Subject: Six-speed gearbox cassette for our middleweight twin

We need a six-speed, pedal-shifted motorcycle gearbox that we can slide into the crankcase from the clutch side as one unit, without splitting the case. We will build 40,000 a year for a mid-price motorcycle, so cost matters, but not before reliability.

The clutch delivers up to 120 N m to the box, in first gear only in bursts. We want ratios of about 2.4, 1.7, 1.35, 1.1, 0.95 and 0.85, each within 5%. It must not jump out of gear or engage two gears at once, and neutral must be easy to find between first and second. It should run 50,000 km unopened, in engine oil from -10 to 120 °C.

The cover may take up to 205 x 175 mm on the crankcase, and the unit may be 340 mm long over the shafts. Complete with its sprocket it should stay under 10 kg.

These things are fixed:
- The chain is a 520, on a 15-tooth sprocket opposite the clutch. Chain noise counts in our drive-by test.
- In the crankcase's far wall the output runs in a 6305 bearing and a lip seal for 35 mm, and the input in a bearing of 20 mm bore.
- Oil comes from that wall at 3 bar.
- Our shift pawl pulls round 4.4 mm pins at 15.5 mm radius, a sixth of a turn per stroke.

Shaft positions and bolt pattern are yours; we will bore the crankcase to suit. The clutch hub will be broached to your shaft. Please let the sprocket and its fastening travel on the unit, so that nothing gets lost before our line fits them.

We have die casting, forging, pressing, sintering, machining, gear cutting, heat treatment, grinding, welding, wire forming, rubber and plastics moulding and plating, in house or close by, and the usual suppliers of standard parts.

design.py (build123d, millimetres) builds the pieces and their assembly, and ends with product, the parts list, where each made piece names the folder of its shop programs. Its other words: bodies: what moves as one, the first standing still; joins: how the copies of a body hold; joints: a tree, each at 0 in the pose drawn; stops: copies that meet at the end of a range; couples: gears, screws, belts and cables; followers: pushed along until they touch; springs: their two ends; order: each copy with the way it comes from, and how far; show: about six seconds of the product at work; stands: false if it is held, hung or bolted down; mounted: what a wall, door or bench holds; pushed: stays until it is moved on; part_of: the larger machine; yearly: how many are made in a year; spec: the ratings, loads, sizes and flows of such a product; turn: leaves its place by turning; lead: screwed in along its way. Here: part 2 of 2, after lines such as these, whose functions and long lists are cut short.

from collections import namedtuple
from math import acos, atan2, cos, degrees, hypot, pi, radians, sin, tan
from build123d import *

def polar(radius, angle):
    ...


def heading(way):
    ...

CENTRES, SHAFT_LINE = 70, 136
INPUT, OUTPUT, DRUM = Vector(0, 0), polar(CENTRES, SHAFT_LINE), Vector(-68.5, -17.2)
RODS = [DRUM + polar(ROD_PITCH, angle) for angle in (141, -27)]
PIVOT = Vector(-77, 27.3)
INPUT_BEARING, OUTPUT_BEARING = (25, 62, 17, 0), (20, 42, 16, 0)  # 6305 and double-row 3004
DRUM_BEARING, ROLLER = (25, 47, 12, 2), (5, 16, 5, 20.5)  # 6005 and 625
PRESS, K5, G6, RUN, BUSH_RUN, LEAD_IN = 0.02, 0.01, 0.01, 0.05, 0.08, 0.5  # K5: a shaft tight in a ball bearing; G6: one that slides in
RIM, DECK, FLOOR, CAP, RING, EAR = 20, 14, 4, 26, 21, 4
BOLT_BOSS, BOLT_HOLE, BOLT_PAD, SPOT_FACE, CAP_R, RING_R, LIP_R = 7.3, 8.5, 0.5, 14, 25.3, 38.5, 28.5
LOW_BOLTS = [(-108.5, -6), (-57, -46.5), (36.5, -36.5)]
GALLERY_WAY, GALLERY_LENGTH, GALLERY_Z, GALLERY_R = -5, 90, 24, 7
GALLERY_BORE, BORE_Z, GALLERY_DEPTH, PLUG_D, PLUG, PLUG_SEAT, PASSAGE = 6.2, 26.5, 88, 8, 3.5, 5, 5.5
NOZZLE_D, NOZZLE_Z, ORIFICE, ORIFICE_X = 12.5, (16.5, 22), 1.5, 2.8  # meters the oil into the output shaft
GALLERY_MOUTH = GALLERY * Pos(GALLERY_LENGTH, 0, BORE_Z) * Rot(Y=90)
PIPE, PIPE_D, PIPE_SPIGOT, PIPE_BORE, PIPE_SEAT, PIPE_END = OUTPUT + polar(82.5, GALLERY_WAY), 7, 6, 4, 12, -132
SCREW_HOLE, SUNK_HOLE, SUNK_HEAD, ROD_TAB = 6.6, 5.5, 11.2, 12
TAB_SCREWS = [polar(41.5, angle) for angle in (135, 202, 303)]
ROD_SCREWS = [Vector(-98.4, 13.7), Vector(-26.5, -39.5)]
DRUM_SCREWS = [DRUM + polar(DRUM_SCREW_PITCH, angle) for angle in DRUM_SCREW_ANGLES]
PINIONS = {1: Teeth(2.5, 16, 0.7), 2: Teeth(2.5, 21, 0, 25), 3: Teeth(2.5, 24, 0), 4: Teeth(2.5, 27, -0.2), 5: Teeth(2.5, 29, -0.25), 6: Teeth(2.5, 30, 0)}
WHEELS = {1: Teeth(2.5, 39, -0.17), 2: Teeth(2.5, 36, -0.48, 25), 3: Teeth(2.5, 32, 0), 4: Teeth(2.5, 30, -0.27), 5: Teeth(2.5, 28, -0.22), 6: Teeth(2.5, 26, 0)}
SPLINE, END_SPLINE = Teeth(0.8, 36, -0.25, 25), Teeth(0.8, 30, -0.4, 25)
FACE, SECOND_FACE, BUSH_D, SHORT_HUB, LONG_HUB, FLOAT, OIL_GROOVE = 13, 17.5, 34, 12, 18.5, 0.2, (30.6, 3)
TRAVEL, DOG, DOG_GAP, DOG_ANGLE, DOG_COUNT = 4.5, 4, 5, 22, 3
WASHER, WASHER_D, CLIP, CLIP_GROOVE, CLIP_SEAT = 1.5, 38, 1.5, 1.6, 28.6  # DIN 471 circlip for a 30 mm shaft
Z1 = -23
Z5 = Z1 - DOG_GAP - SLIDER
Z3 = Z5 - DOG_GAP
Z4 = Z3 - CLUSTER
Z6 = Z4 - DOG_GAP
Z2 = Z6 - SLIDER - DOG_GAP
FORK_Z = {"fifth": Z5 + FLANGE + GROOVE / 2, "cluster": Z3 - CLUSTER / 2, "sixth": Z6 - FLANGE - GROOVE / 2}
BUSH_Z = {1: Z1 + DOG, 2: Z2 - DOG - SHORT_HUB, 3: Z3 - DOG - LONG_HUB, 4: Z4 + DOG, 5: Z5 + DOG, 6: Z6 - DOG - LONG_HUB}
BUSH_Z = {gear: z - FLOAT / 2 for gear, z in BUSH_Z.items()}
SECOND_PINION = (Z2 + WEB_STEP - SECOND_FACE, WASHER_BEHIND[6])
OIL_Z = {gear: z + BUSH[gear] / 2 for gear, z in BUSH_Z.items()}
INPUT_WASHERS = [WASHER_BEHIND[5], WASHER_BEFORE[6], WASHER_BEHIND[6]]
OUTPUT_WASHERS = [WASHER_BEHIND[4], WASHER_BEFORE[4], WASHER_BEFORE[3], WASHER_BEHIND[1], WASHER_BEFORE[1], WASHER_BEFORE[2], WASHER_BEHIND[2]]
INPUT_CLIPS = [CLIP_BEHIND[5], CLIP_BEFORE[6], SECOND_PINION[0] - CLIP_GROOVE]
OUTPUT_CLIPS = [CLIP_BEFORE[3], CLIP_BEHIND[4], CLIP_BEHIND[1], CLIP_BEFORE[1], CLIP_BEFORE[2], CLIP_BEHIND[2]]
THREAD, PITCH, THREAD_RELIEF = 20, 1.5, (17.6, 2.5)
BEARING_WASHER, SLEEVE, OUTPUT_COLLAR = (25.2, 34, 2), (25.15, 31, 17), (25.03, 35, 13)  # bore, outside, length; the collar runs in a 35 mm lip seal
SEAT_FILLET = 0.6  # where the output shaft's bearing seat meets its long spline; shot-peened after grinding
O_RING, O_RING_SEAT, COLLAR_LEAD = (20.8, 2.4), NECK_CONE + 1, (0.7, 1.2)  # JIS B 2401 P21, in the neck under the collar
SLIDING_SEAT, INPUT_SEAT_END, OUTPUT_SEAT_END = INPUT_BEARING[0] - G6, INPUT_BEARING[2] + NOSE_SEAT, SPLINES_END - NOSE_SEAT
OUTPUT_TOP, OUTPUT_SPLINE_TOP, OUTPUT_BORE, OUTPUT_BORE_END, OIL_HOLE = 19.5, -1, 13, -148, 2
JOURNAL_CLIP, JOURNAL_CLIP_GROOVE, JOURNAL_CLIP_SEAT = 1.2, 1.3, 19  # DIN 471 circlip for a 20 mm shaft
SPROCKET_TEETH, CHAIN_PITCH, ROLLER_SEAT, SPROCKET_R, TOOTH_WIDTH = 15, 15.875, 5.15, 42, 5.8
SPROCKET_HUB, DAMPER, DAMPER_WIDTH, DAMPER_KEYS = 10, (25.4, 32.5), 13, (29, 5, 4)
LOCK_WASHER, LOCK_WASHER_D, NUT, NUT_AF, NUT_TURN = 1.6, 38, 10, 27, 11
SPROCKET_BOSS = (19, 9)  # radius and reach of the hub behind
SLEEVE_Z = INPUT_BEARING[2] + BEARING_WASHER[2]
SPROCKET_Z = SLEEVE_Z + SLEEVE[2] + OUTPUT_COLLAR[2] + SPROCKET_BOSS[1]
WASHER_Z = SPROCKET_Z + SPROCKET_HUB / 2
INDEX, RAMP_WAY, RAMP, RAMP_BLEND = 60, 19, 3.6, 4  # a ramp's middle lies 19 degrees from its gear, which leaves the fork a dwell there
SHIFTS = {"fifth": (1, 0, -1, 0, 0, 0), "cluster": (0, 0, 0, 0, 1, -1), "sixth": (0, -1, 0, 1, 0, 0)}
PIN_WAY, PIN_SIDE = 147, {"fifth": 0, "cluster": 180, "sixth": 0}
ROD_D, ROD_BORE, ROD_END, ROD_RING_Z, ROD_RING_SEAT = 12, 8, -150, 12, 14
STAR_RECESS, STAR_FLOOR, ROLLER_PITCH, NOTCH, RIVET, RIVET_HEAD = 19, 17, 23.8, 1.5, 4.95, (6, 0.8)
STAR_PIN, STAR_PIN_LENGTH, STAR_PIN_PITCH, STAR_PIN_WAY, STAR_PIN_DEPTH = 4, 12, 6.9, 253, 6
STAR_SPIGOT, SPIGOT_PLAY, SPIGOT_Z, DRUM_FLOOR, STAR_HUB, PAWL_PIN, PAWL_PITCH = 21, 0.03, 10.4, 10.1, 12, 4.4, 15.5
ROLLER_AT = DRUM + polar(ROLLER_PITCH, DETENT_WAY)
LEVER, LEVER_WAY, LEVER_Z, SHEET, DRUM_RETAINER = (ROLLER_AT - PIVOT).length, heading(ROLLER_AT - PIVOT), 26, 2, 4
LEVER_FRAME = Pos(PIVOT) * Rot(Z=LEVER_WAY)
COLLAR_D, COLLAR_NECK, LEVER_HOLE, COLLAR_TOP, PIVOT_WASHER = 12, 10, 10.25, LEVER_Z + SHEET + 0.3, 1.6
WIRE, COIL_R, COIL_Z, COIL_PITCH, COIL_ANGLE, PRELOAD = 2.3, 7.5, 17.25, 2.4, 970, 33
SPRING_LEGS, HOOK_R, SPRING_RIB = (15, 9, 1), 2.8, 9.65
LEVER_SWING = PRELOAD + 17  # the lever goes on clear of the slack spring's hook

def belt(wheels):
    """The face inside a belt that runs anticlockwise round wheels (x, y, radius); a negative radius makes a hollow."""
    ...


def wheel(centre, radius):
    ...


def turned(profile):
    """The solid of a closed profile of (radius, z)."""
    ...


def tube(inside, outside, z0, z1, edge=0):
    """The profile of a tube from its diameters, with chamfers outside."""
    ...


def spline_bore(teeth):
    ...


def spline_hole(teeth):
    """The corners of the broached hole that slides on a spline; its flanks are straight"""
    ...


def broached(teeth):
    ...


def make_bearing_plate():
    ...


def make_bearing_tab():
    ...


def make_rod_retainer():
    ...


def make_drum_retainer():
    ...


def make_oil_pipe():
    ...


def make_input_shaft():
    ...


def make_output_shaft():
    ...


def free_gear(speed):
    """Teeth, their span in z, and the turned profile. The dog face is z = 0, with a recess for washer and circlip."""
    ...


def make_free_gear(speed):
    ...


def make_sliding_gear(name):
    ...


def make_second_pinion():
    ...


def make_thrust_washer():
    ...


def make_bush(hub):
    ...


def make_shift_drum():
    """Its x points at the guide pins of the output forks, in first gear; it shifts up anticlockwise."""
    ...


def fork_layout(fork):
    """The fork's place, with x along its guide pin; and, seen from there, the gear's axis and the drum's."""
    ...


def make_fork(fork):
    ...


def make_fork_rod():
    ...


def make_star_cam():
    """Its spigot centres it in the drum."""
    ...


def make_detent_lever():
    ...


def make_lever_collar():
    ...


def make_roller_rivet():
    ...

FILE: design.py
def spring_path():
    """One leg lies on the plate's rib, the other hooks over the lever."""
    with BuildLine() as path:
        coil = Helix(COIL_PITCH, COIL_PITCH * COIL_ANGLE / 360, COIL_R, mode=Mode.PRIVATE).rotate(Axis.Z, 90).moved(Pos(Z=COIL_Z))
        Line(coil @ 0 + (SPRING_LEGS[0], 0), coil @ 0)
        add(coil)
        leg = Line(coil @ 1, coil @ 1 + polar(SPRING_LEGS[1], COIL_ANGLE + 180))
        hook = TangentArc(leg @ 1, leg @ 1 + (0, 0, 2 * HOOK_R), tangent=leg % 1)
        Line(hook @ 1, hook @ 1 + hook % 1 * SPRING_LEGS[2])
    return path.wire()

def make_detent_spring():
    path = spring_path()
    with BuildPart() as spring:
        with BuildSketch(Plane(path @ 0, z_dir=path % 0)):
            Circle(WIRE / 2)
        sweep(path=path, is_frenet=False)
    return spring.part


# Sprocket

def sprocket_outline():
    pitch_r, step = CHAIN_PITCH / 2 / sin(pi / SPROCKET_TEETH), 360 / SPROCKET_TEETH
    return [wheel(polar(pitch, k * step + turn), r) for k in range(SPROCKET_TEETH) for pitch, turn, r in ((SPROCKET_R - 1.7, 0, 1.7), (pitch_r, step / 2, -ROLLER_SEAT))]


def sprocket_profile():
    half = [(spline_bore(END_SPLINE), SPROCKET_HUB / 2), (DAMPER[0] - 1.5, SPROCKET_HUB / 2), (DAMPER[0] - 0.5, TOOTH_WIDTH / 2), (36.5, TOOTH_WIDTH / 2), (SPROCKET_R + 0.5, 1.7)]
    hub = [(half[0][0], -SPROCKET_BOSS[1]), (SPROCKET_BOSS[0], -SPROCKET_BOSS[1]), (SPROCKET_BOSS[0], -SPROCKET_HUB / 2)]
    return hub + [(r, -z) for r, z in half[1:]] + half[::-1]


def make_sprocket():
    with BuildPart() as sprocket:
        add(turned(sprocket_profile()))
        extrude(belt(sprocket_outline()), SPROCKET_BOSS[1], both=True, mode=Mode.INTERSECT)
        with PolarLocations(*DAMPER_KEYS[:2]):
            Hole(DAMPER_KEYS[2] / 2)  # keys the rubber
        add(broached(END_SPLINE), mode=Mode.SUBTRACT)
    return sprocket.part


def make_damper():
    with BuildPart() as damper:
        with BuildSketch(Plane.XZ) as section:
            with Locations((sum(DAMPER) / 2, TOOTH_WIDTH / 2)):
                Trapezoid(DAMPER[1] - DAMPER[0], (DAMPER_WIDTH - TOOTH_WIDTH) / 2, 85, align=(Align.CENTER, Align.MIN))
            fillet(section.vertices().group_by(Axis.Y)[-1], 0.8)
        revolve(axis=Axis.Z)
        mirror(about=Plane.XY)
        with PolarLocations(*DAMPER_KEYS[:2]):
            Cylinder(DAMPER_KEYS[2] / 2, TOOTH_WIDTH + 1)
    return damper.part


def spacer_profile(size):
    bore, outside, length = size
    return tube(bore, outside, 0, length, LEAD_IN)


def with_lead_ins(profile, wide, deep):
    """A tube's profile with both mouths of its bore chamfered."""
    (r, z0), *outside, (_, z1) = profile
    return [(r + wide, z0), *outside, (r + wide, z1), (r, z1 - deep), (r, z0 + deep)]


def make_sleeve():
    """Stands where the clutch will"""
    return turned(spacer_profile(SLEEVE))


def make_output_collar():
    """Clamps the crankcase's bearing behind the sprocket, carries the oil seal, and slides over the O-ring"""
    return turned(with_lead_ins(spacer_profile(OUTPUT_COLLAR), *COLLAR_LEAD))


def make_bearing_washer():
    """The shoulder for the crankcase's bearing, on the end of the output shaft's long spline; it clears the fillet either way round"""
    return turned(with_lead_ins(tube(*BEARING_WASHER[:2], 0, BEARING_WASHER[2]), SEAT_FILLET, SEAT_FILLET))


def make_lock_washer():
    """It travels flat; its rim is folded up against the nut's flats only on the output shaft."""
    with BuildPart() as washer:
        with BuildSketch():
            Circle(LOCK_WASHER_D / 2)
            Polygon(*spline_hole(END_SPLINE), align=None, mode=Mode.SUBTRACT)
        extrude(amount=LOCK_WASHER)
    return washer.part


# Bought parts

def make_nut():
    with BuildPart() as nut:
        with BuildSketch():
            RegularPolygon(NUT_AF / 2, 6, major_radius=False, rotation=NUT_TURN)
        extrude(amount=NUT)
        r = NUT_AF / 2
        add(turned([(THREAD / 2, 0), (r - 0.3, 0), (r + 3, 1.9), (r + 3, NUT - 1.9), (r - 0.3, NUT), (THREAD / 2, NUT)]), mode=Mode.INTERSECT)
    return nut.part


def inner_ring(bore, outside, width):
    r, edge = bore / 2, min(bore / 25, 0.8)
    return [(r + edge, 0), (outside / 2, 0), (outside / 2, width), (r + edge, width), (r, width - edge), (r, edge)]


def make_bearing(size, inner_d):
    """Inner and outer ring of a closed ball bearing; its balls are left out"""
    bore, outside, width, _ = size
    r, shield, big = inner_d / 2 + 0.3, outside / 2 - (outside - bore) / 7, outside / 2
    outer = [(r, 0.4), (shield, 0.4), (shield, 0), (big - 0.3, 0), (big, 0.3), (big, width - 0.3), (big - 0.3, width), (shield, width), (shield, width - 0.4), (r, width - 0.4)]
    return turned(inner_ring(bore, inner_d, width)), turned(outer)


def make_open_bearing(size, pitch, ball, count, rows):
    """Balls and cage are one piece with the outer ring"""
    bore, outside, width, _ = size
    with BuildPart() as inner:
        add(turned(inner_ring(bore, 2 * pitch - 1.25 * ball, width)))
        with Locations([(0, 0, z) for z in rows]):
            Torus(pitch, ball + 0.05, mode=Mode.SUBTRACT)
    with BuildPart() as outer:
        add(turned(tube(2 * pitch + 1.45 * ball, outside, 0, width, 0.4)))
        add([turned(tube(2 * pitch - 0.75 * ball, 2 * pitch + 0.75 * ball, z - 0.2 * ball, z + 0.2 * ball)) for z in rows])
        with Locations([(0, 0, z) for z in rows]), PolarLocations(pitch, count, start_angle=78):
            Sphere(ball, rotation=(0, 90, 0))
    return inner.part, outer.part


def make_circlip(seat, thickness, band, lug):
    with BuildPart() as clip:
        with BuildSketch():
            with Locations((-0.3 * band, 0)):
                Circle(seat / 2 + band)
            with Locations([(seat / 2 + lug - 0.2, side * (lug + 0.9)) for side in (-1, 1)]):
                Circle(lug)
                Circle(1, mode=Mode.SUBTRACT)
            Circle(seat / 2, mode=Mode.SUBTRACT)
            Rectangle(20, 2, align=(Align.MIN, Align.CENTER), mode=Mode.SUBTRACT)
        extrude(amount=thickness)
    return clip.part


def make_socket_screw(d, length, head, key):
    """head: its profile from the shank outward and up."""
    top = head[-1][1]
    with BuildPart() as screw:
        add(turned([(0, -length), (0.4 * d, -length), (d / 2, 0.1 * d - length), *head, (0, top)]))
        with BuildSketch(Plane.XY.offset(top)):
            RegularPolygon(key / 2, 6, major_radius=False)
        extrude(amount=-0.65 * key, mode=Mode.SUBTRACT)
    return screw.part


def make_flange_bolt():
    with BuildPart() as bolt:
        with BuildSketch():
            RegularPolygon(5, 6, major_radius=False)
        extrude(amount=6.6)
        add(turned([(0, 0), (6, 0), (6, 5.9), (4.8, 6.6), (4.2, 6.6), (4, 6), (0, 6)]), mode=Mode.INTERSECT)
        add(turned([(0, -20), (2.4, -20), (3, -19.4), (3, 0), (7.1, 0), (7.1, 1.1), (4.5, 2.2), (0, 2.2)]))
    return bolt.part


def make_core_plug():
    r = PLUG_D / 2 + PRESS
    return turned([(0, 0), (r - 0.4, 0), (r, 0.5), (r, PLUG), (r - 0.8, PLUG), (r - 0.8, 0.8), (0, 0.8)])

# Places

FRAME = Pos(Z=BOLT_BOSS - LOW_BOLTS[1][1]) * Rot(X=90)

ON_INPUT, ON_OUTPUT, ON_DRUM = FRAME * Rot(Z=SHAFT_LINE), FRAME * Pos(OUTPUT) * Rot(Z=SHAFT_LINE), FRAME * Pos(DRUM)
ON_LEVER, ON_ROLLER, OVER = FRAME * LEVER_FRAME, FRAME * Pos(ROLLER_AT), Rot(X=180)


def free_place(speed):
    """Where the pair's wheel has an even count, the free gear stands half a tooth round."""
    turn = Rot(Z=0 if WHEELS[speed].count % 2 else 180 / free_gear(speed)[0].count)
    z = {1: Z1, 2: Z2, 3: Z3, 4: Z4, 5: Z5, 6: Z6}[speed]
    return (ON_OUTPUT if speed < 5 else ON_INPUT) * Pos(Z=z) * turn * (OVER if speed in (2, 3, 6) else Pos())


def fork_z(fork):
    return Pos(Z=FORK_Z[fork] + TRAVEL * SHIFTS[fork][0])


def aimed(at, toward, z):
    return FRAME * Pos(at) * Pos(Z=z) * Rot(Z=heading(toward - at))


if __name__ == "__main__":
    input_inner, input_outer = make_open_bearing(INPUT_BEARING, 22, 5.2, 9, [8.5])
    output_inner, output_outer = make_open_bearing(OUTPUT_BEARING, 15.5, 2.8, 12, [4.3, 11.7])
    drum_inner, drum_outer = make_bearing(DRUM_BEARING, 32)
    roller_inner, roller_outer = make_bearing(ROLLER, 8.5)
    cap_head = [(3, 0), (5, 0), (5, 5.4), (4.5, 6)]
    rod_screw, pivot_screw = make_socket_screw(6, 12, cap_head, 5), make_socket_screw(6, 25, cap_head, 5)
    tab_screw = make_socket_screw(6, 16, [(3, 0), (5.25, 0), (5.25, 0.6), (4.2, 2.2), (2.6, 3.3)], 4)
    sunk_screw = make_socket_screw(5, 16, [(2.5, -3.1), (SUNK_HEAD / 2, 0)], 3)
    rod_tab, rod, output_fork = make_rod_retainer(), make_fork_rod(), make_fork("fifth")
    short_bush, long_bush, washer, clip = make_bush(SHORT_HUB), make_bush(LONG_HUB), make_thrust_washer(), make_circlip(CLIP_SEAT, CLIP, 2.7, 2.3)
    rod_ring = Torus(ROD_D / 2, 0.5, major_angle=330)
    assembly = Compound(children=[
        FRAME * make_bearing_plate(),  # Bearing plate-1
        FRAME * input_outer,  # Input bearing outer-1
        FRAME * input_inner,  # Input bearing inner-1
        ON_OUTPUT * output_outer,  # Output bearing outer-1
        ON_OUTPUT * output_inner,  # Output bearing inner-1
        ON_OUTPUT * Pos(Z=OUTPUT_BEARING[2] + (JOURNAL_CLIP_GROOVE - JOURNAL_CLIP) / 2) * make_circlip(JOURNAL_CLIP_SEAT, JOURNAL_CLIP, 2, 2),  # Journal circlip-1
        ON_DRUM * Pos(Z=DRUM_BEARING[3]) * drum_outer,  # Drum bearing outer-1
        ON_DRUM * Pos(Z=DRUM_BEARING[3]) * drum_inner,  # Drum bearing inner-1
        FRAME * Pos(Z=-SHEET) * make_bearing_tab(),  # Bearing tab-1
        *[aimed(at, INPUT, -SHEET) * OVER * tab_screw for at in TAB_SCREWS],  # Tab screw
        ON_DRUM * Pos(Z=DECK) * make_drum_retainer(),  # Drum retainer-1
        *[aimed(at, DRUM, DECK + DRUM_RETAINER) * sunk_screw for at in DRUM_SCREWS],  # Retainer screw
        aimed(PIPE, OUTPUT / 2, 0) * make_oil_pipe(),  # Oil pipe-1
        FRAME * GALLERY_MOUTH * Pos(Z=-PLUG) * make_core_plug(),  # Gallery plug-1
        ON_INPUT * make_input_shaft(),  # Input shaft-1
        ON_OUTPUT * make_output_shaft(),  # Output shaft-1
        free_place(1) * make_free_gear(1),  # First wheel-1
        free_place(2) * make_free_gear(2),  # Second wheel-1
        free_place(3) * make_free_gear(3),  # Third wheel-1
        free_place(4) * make_free_gear(4),  # Fourth wheel-1
        free_place(5) * make_free_gear(5),  # Fifth pinion-1
        free_place(6) * make_free_gear(6),  # Sixth pinion-1
        ON_INPUT * Pos(Z=SECOND_PINION[0]) * make_second_pinion(),  # Second pinion-1
        ON_INPUT * fork_z("cluster") * make_sliding_gear("cluster"),  # Cluster gear-1
        ON_OUTPUT * fork_z("fifth") * make_sliding_gear("fifth"),  # Fifth slider-1
        ON_OUTPUT * fork_z("sixth") * OVER * make_sliding_gear("sixth"),  # Sixth slider-1
        *[ON_OUTPUT * Pos(Z=BUSH_Z[gear]) * short_bush for gear in (1, 2)],  # Short bush
        *[shaft * Pos(Z=BUSH_Z[gear]) * long_bush for shaft, gear in ((ON_OUTPUT, 3), (ON_OUTPUT, 4), (ON_INPUT, 5), (ON_INPUT, 6))],  # Long bush
        *[shaft * Pos(Z=z) * washer for shaft, zs in ((ON_INPUT, INPUT_WASHERS), (ON_OUTPUT, OUTPUT_WASHERS)) for z in zs],  # Thrust washer
        *[shaft * Pos(Z=z + (CLIP_GROOVE - CLIP) / 2) * clip for shaft, zs in ((ON_INPUT, INPUT_CLIPS), (ON_OUTPUT, OUTPUT_CLIPS)) for z in zs],  # Circlip
        ON_DRUM * Rot(Z=PIN_WAY) * make_shift_drum(),  # Shift drum-1
        *[FRAME * fork_z(fork) * fork_layout(fork)[0] * output_fork for fork in ("fifth", "sixth")],  # Output fork
        FRAME * fork_z("cluster") * fork_layout("cluster")[0] * make_fork("cluster"),  # Input fork-1
        *[FRAME * Pos(at) * rod for at in RODS],  # Fork rod
        *[FRAME * Pos(at) * Pos(Z=ROD_RING_Z + 0.55) * rod_ring for at in RODS],  # Rod ring
        *[aimed(at, to, DECK) * rod_tab for at, to in zip(ROD_SCREWS, RODS)],  # Rod retainer
        *[aimed(at, to, DECK + SHEET) * rod_screw for at, to in zip(ROD_SCREWS, RODS)],  # Rod screw
        ON_DRUM * Pos(polar(STAR_PIN_PITCH, STAR_PIN_WAY)) * Pos(Z=DRUM_FLOOR - STAR_PIN_DEPTH + 0.3) * turned(tube(0, STAR_PIN, 0, STAR_PIN_LENGTH, 0.4)),  # Star pin-1
        ON_DRUM * make_star_cam(),  # Star cam-1
        ON_DRUM * Pos(Z=STAR_FLOOR) * make_flange_bolt(),  # Star bolt-1
        ON_LEVER * make_lever_collar(),  # Lever collar-1
        ON_LEVER * make_detent_spring(),  # Detent spring-1
        ON_LEVER * Pos(Z=LEVER_Z) * make_detent_lever(),  # Detent lever-1
        ON_ROLLER * make_roller_rivet(),  # Roller rivet-1
        ON_ROLLER * Pos(Z=ROLLER[3]) * roller_inner,  # Roller inner-1
        ON_ROLLER * Pos(Z=ROLLER[3]) * roller_outer,  # Roller outer-1
        ON_LEVER * Pos(Z=COLLAR_TOP) * turned(tube(6.4, 18, 0, PIVOT_WASHER)),  # Pivot washer-1
        ON_LEVER * Pos(Z=COLLAR_TOP + PIVOT_WASHER) * pivot_screw,  # Pivot screw-1
        ON_INPUT * Pos(Z=INPUT_BEARING[2]) * make_bearing_washer(),  # Bearing washer-1
        ON_INPUT * Pos(Z=SLEEVE_Z) * make_sleeve(),  # Sleeve-1
        ON_INPUT * Pos(Z=SLEEVE_Z + SLEEVE[2]) * make_output_collar(),  # Output collar-1
        ON_INPUT * Pos(Z=SPROCKET_Z) * make_sprocket(),  # Sprocket-1
        ON_INPUT * Pos(Z=SPROCKET_Z) * make_damper(),  # Damper-1
        ON_INPUT * Pos(Z=WASHER_Z) * make_lock_washer(),  # Lock washer-1
        ON_INPUT * Pos(Z=WASHER_Z + LOCK_WASHER) * make_nut(),  # Sprocket nut-1
        ON_INPUT * Pos(Z=INPUT_SEAT_END + O_RING_SEAT) * Torus(sum(O_RING) / 2, O_RING[1] / 2),  # Collar O-ring-1
    ])


def made(name, material, finish, **more):
    return {name: {"folder": name.lower().replace(" ", "_"), "material": material, "finish": finish, **more}}


def bought(names, what, finish="steel", **more):
    return {name: {"bought": what, "finish": finish, **more} for name in names}


def copies(name, *numbers):
    return [f"{name}-{n}" for n in numbers]


def point(at, z=0):
    return list((FRAME * Pos(at) * Pos(Z=z)).position)


def way(angle):
    return [cos(radians(angle)), 0, sin(radians(angle))]


def put(side, travel, *names):
    return [{"put": [name if name[0] == "@" or name[-1].isdigit() else name + "-1"], "from": side, "travel": travel} for name in names]


def put_bearing(name, side):
    return {"put": [f"{name} bearing outer-1", f"{name} bearing inner-1"], "from": side, "travel": 30}


def hinge(name, on, at, z, **more):
    return {"name": name, "type": "hinge", "on": on, "moves": name, "at": point(at, z), "axis": FRONT, **more}


def slide(name, on, at, fork):
    first = SHIFTS[fork][0]
    return {"name": name, "type": "slide", "on": on, "moves": name, "at": point(at, FORK_Z[fork]), "axis": FRONT, "range": [TRAVEL * (end - first) for end in (-1, 1)]}


def swung_in(name, fork, shaft, angle):
    """A fork is laid in its gear, then swung round it until the pin enters the drum."""
    out = heading(fork_layout(fork)[0].position - shaft) + angle
    return {"put": [name], "turn": {"at": point(shaft), "axis": FRONT, "angle": angle}, "from": way(out), "travel": 70}


FRONT, BACK = [0, -1, 0], [0, 1, 0]
GEAR_STEEL, DARK, ZINC = "case-hardening steel 16MnCr5", "#5c5a57 steel", "zinc steel"
RATIO = {speed: PINIONS[speed].count / WHEELS[speed].count for speed in PINIONS}
FREE_GEARS = {1: "First wheel", 2: "Second wheel", 3: "Third wheel", 4: "Fourth wheel", 5: "Fifth pinion", 6: "Sixth pinion"}
MATES = {1: "Input shaft-1", 2: "Second pinion-1", 3: "Cluster gear-1", 4: "Cluster gear-1", 5: "Fifth slider-1", 6: "Sixth slider-1"}
FORKS = {"fifth": ("Output fork-1", "Fifth slider-1"), "cluster": ("Input fork-1", "Cluster gear-1"), "sixth": ("Output fork-2", "Sixth slider-1")}
SPRING_ENDS = [list((ON_LEVER * Pos(spring_path() @ end)).position) for end in (0, 1)]

product = {
    "name": "Six-speed motorcycle gearbox cassette",
    "yearly": 40000,
    "part_of": "motorcycle engine",
    "stands": False,
    "mounted": ["Bearing plate-1"],  # the crankcase also carries the far ends of shafts, drum, rods and pipe
    "pieces": {
        **made("Bearing plate", "aluminium A380", "aluminium"),
        **{key: piece for name in ("Input shaft", "Output shaft", *FREE_GEARS.values(), "Second pinion", "Cluster gear", "Fifth slider", "Sixth slider", "Shift drum")
           for key, piece in made(name, GEAR_STEEL, DARK).items()},
        **made("Short bush", GEAR_STEEL, "steel"),
        **made("Long bush", GEAR_STEEL, "steel"),
        **made("Thrust washer", "steel C45", "steel"),
        **made("Output fork", GEAR_STEEL, DARK),
        **made("Input fork", GEAR_STEEL, DARK),
        **made("Fork rod", GEAR_STEEL, "steel"),
        **made("Star cam", "sintered steel", DARK),
        **made("Detent lever", "steel DC01", DARK),
        **made("Lever collar", "cold-heading steel C10C", "steel"),
        **made("Roller rivet", "cold-heading steel C10C", "steel", set=True),
        **made("Detent spring", "spring steel", DARK),
        **made("Bearing tab", "structural steel S355", DARK),
        **made("Rod retainer", "steel DC01", DARK),
        **made("Drum retainer", "mild steel S235", "blackened steel"),
        **made("Oil pipe", "mild steel S235", ZINC),
        **made("Sleeve", "steel C45", "steel"),
        **made("Sprocket", "steel C45", "blackened steel"),
        **made("Damper", "rubber NBR", "black rubber"),
        **made("Lock washer", "steel DC01", ZINC),
        **made("Output collar", GEAR_STEEL, "steel"),
        **made("Bearing washer", "steel C45", DARK),
        **bought(["Input bearing outer", "Input bearing inner"], "open ball bearing 6305 C3, 25 x 62 x 17", DARK),
        **bought(["Output bearing outer", "Output bearing inner"], "open double-row angular contact ball bearing 3004 C3, 20 x 42 x 16"),
        **bought(["Drum bearing outer", "Drum bearing inner"], "BEARING 6005 C3", "#38383a steel"),
        **bought(["Roller outer", "Roller inner"], "BEARING 625"),
        **bought(["Circlip"], "circlip DIN 471 30 x 1.5", "blackened steel", material="spring steel", flexible=True),
        **bought(["Journal circlip"], "circlip DIN 471 20 x 1.2", "blackened steel", material="spring steel", flexible=True),
        **bought(["Rod ring"], "snap ring DIN 7993 A12", "blackened steel", material="spring steel", flexible=True),
        **bought(["Tab screw"], "ISO7380 M6x16 with locking patch", ZINC),
        **bought(["Retainer screw"], "ISO10642 M5x16 with locking patch", ZINC),
        **bought(["Rod screw"], "ISO4762 M6x12 with locking patch", ZINC),
        **bought(["Pivot screw"], "ISO4762 M6x25 with locking patch", ZINC),
        **bought(["Pivot washer"], "large washer ISO 7093 for M6", DARK),
        **bought(["Star pin"], "hardened dowel pin ISO 8734 4x12"),
        **bought(["Star bolt"], "flange bolt DIN 6921 M6x20 with locking patch", ZINC, threads=[{"male": True, "d": 6, "pitch": 1, "from": [0, 0, 0], "to": [0, 0, -20]}]),
        **bought(["Sprocket nut"], "sprocket nut M20x1.5, 27 across flats", ZINC, threads=[{"male": False, "d": THREAD, "pitch": PITCH, "from": [0, 0, 0], "to": [0, 0, NUT]}]),
        **bought(["Gallery plug"], "core plug DIN 443, 8 mm", ZINC),
        **bought(["Collar O-ring"], "ORING 20.8x2.4", "black rubber", material="rubber FKM"),
    },
    "spec": {"size": [184, 309, 155], "grams": 9260, "mates": [["Output shaft-1", "M20x1.5"]],
             "loads": [{"joint": "input", "newton_metres": 136}, {"joint": "drum", "newton_metres": 7}],
             # the oil leaves by the jets, the bushes and the open output bearing, and the engine feeds the input shaft's bore from its far end
             "flows": [{"of": "oil", "bar": 3, "in": point(PIPE, PIPE_END + 2), "out": point(OUTPUT + polar(8, GALLERY_WAY), BORE_Z), "bore": 3},
                       {"of": "oil", "bar": 3, "in": point(PIPE, PIPE_END + 2), "out": point(OUTPUT, OUTPUT_BORE_END + 4), "bore": ORIFICE}]},
    "bodies": {
        "frame": ["Bearing plate-1"],
        # the output shaft's stack is stowed on the input shaft's equal nose until the cassette is in the crankcase
        "input": ["Input shaft-1", "Input bearing inner-1", "Second pinion-1", "Bearing washer-1", "Sleeve-1", "Collar O-ring-1", "Output collar-1", "Sprocket-1", "Damper-1", "Lock washer-1", "Sprocket nut-1",
                  *copies("Long bush", 3, 4), *copies("Thrust washer", 1, 2, 3), *copies("Circlip", 1, 2, 3)],
        "output": ["Output shaft-1", "Output bearing inner-1", "Journal circlip-1", *copies("Short bush", 1, 2), *copies("Long bush", 1, 2),
                   *copies("Thrust washer", *range(4, 11)), *copies("Circlip", *range(4, 10))],
        **{name.lower(): [name + "-1"] for name in FREE_GEARS.values()},
        **{f"{name} fork": [fork] for name, (fork, _) in FORKS.items()},
        **{f"{name} slider": [slider] for name, (_, slider) in FORKS.items()},
        "drum": ["Shift drum-1", "Drum bearing inner-1", "Star pin-1", "Star cam-1", "Star bolt-1"],
        "lever": ["Detent lever-1", "Roller rivet-1", "Roller inner-1"],
        "roller": ["Roller outer-1"],
    },
    "joins": [
        *[[f"{name} bearing outer-1", "Bearing plate-1", "press"] for name in ("Input", "Output", "Drum")],
        ["Input bearing inner-1", "Input shaft-1", "press"], ["Output bearing inner-1", "Output shaft-1", "press"], ["Drum bearing inner-1", "Shift drum-1", "press"],
        ["Oil pipe-1", "Bearing plate-1", "press"], ["Gallery plug-1", "Bearing plate-1", "press"], ["Star pin-1", "Shift drum-1", "press"],
        ["Roller rivet-1", "Roller inner-1", "stake"], ["Roller rivet-1", "Detent lever-1", "stake"], ["Damper-1", "Sprocket-1", "overmould"],
        *[[f"Circlip-{n}", "Input shaft-1" if n < 4 else "Output shaft-1", "snap"] for n in range(1, 10)],
        *[[f"Rod ring-{n}", f"Fork rod-{n}", "snap"] for n in (1, 2)], ["Journal circlip-1", "Output shaft-1", "snap"],
    ],
    "joints": [
        hinge("input", "frame", INPUT, 8), hinge("output", "frame", OUTPUT, 8),
        # the free gears run on their shafts' bushes; their turn is counted from the frame
        *[hinge(name.lower(), "frame", OUTPUT if speed < 5 else INPUT, OIL_Z[speed]) for speed, name in FREE_GEARS.items()],
        hinge("drum", "frame", DRUM, 8, range=[0, 5 * INDEX], holds_by=["Roller outer-1", "Star cam-1"]),
        *[slide(f"{name} fork", "frame", RODS[name == "cluster"], name) for name in FORKS],
        *[slide(f"{name} slider", *(("input", INPUT) if name == "cluster" else ("output", OUTPUT)), name) for name in FORKS],
        hinge("lever", "frame", PIVOT, LEVER_Z + 1, range=[0, 7]), hinge("roller", "lever", ROLLER_AT, ROLLER[3] + 2.5),
    ],
    # the closed groove ends lie a degree beyond first and sixth, so that the detent seats
    "stops": [{"joint": "drum", "at": end, "between": ["Shift drum-1", "Output fork-1"]} for end in (0, 5 * INDEX)],
    "couples": [
        *[{"follows": FREE_GEARS[n].lower(), "drive": "input", "ratio": -RATIO[n], "between": [FREE_GEARS[n] + "-1", MATES[n]]} for n in (1, 2, 3, 4)],
        *[{"follows": FREE_GEARS[n].lower(), "drive": "output", "ratio": -1 / RATIO[n], "between": [FREE_GEARS[n] + "-1", MATES[n]]} for n in (5, 6)],
    ],
    "followers": [
        *[{"joint": f"{name} fork", "between": [fork, "Shift drum-1"], "pushed": True} for name, (fork, _) in FORKS.items()],
        *[{"joint": f"{name} slider", "between": [slider, fork], "pushed": True} for name, (fork, slider) in FORKS.items()],
        {"joint": "output", "between": ["Fifth slider-1", "First wheel-1", "Third wheel-1"], "pushed": True},
        {"joint": "output", "between": ["Sixth slider-1", "Second wheel-1", "Fourth wheel-1"], "pushed": True},
        *[{"joint": "output", "between": [FREE_GEARS[n] + "-1", "Cluster gear-1"], "pushed": True} for n in (5, 6)],
        {"joint": "lever", "between": ["Roller outer-1", "Star cam-1"], "toward": -1},
    ],
    "springs": [{"copy": "Detent spring-1", "from": ["frame", SPRING_ENDS[0]], "to": ["lever", SPRING_ENDS[1]]}],

    "order": [
        *put(FRONT, 10, "Bearing plate"),
        put_bearing("Input", BACK), put_bearing("Drum", FRONT),
        *put(FRONT, 25, "Drum retainer", *copies("Retainer screw", 1, 2)), *put(way(GALLERY_WAY), 10, "Gallery plug"),
        # the output bearing is pressed on its shaft by the inner ring, and goes into the plate by the outer one
        {"group": "output set", "steps": [*put(FRONT, 10, "Output shaft"), put_bearing("Output", FRONT), *put(FRONT, 10, "Journal circlip")]},
        *put(BACK, 30, "@output set"),
        *put(BACK, 240, "Bearing tab", *copies("Tab screw", 1, 2, 3), "Circlip-7", "Thrust washer-8", "Short bush-1", "First wheel", "Thrust washer-7", "Circlip-6"),
        {"group": "input set", "steps": put(BACK, 150, "Input shaft", "Long bush-3", "Fifth pinion", "Thrust washer-1", "Circlip-1")},
        *put(BACK, 320, "@input set"),
        *put(BACK, 210, "Fifth slider", "Circlip-4", "Thrust washer-6", "Long bush-1", "Third wheel", "Thrust washer-5", "Cluster gear",
             "Long bush-2", "Fourth wheel", "Thrust washer-4", "Circlip-5", "Circlip-2", "Thrust washer-2", "Long bush-4", "Sixth pinion", "Thrust washer-3",
             "Sixth slider", "Circlip-8", "Thrust washer-9", "Short bush-2", "Second wheel", "Thrust washer-10", "Circlip-9", "Second pinion", "Circlip-3"),
        {"put": ["Shift drum-1"], "path": [[0, 16.5, 0], [-60, 0, -60]]},
        swung_in("Output fork-1", "fifth", OUTPUT, -30), swung_in("Output fork-2", "sixth", OUTPUT, -30), swung_in("Input fork-1", "cluster", INPUT, 35),
        *[{"group": f"rod {n}", "steps": put(FRONT, 10, f"Fork rod-{n}", f"Rod ring-{n}")} for n in (1, 2)],
        *put(FRONT, 180, "@rod 1", "@rod 2"), *put(BACK, 150, "Oil pipe"),
        *put(FRONT, 35, *copies("Rod retainer", 1, 2), *copies("Rod screw", 1, 2), "Star pin", "Lever collar", "Detent spring"),
        {"group": "detent", "steps": [*put(BACK, 10, "Detent lever", "Roller rivet"), {"put": ["Roller inner-1", "Roller outer-1"], "from": BACK, "travel": 10}]},
        # the lever goes on over the bare drum and is swung into the spring's hook; once screwed down, it is held back while the star goes on
        {"put": ["@detent"], "turn": {"at": point(PIVOT), "axis": FRONT, "angle": -LEVER_SWING}, "from": FRONT, "travel": 35},
        *put(FRONT, 35, "Pivot washer", "Pivot screw", "Star cam", "Star bolt"),
        {"group": "damped sprocket", "steps": put(FRONT, 20, "Sprocket", "Damper")},  # the damper is moulded on
        *put(FRONT, 80, "Bearing washer", "Sleeve", "Collar O-ring", "Output collar", "@damped sprocket", "Lock washer"),
        {"put": ["Sprocket nut-1"], "from": FRONT, "travel": 24, "lead": PITCH, "at": point(INPUT)},
    ],
    "show": [step for turn, seconds, shift in ((315, 1.3, 1), (660, 1.3, 2), (760, 0.5, 3), (960, 0.8, 5)) for step in (
        {"move": {"input": turn}, "seconds": seconds, "steady": True}, {"move": {"drum": shift * INDEX}, "seconds": 0.7})],
}
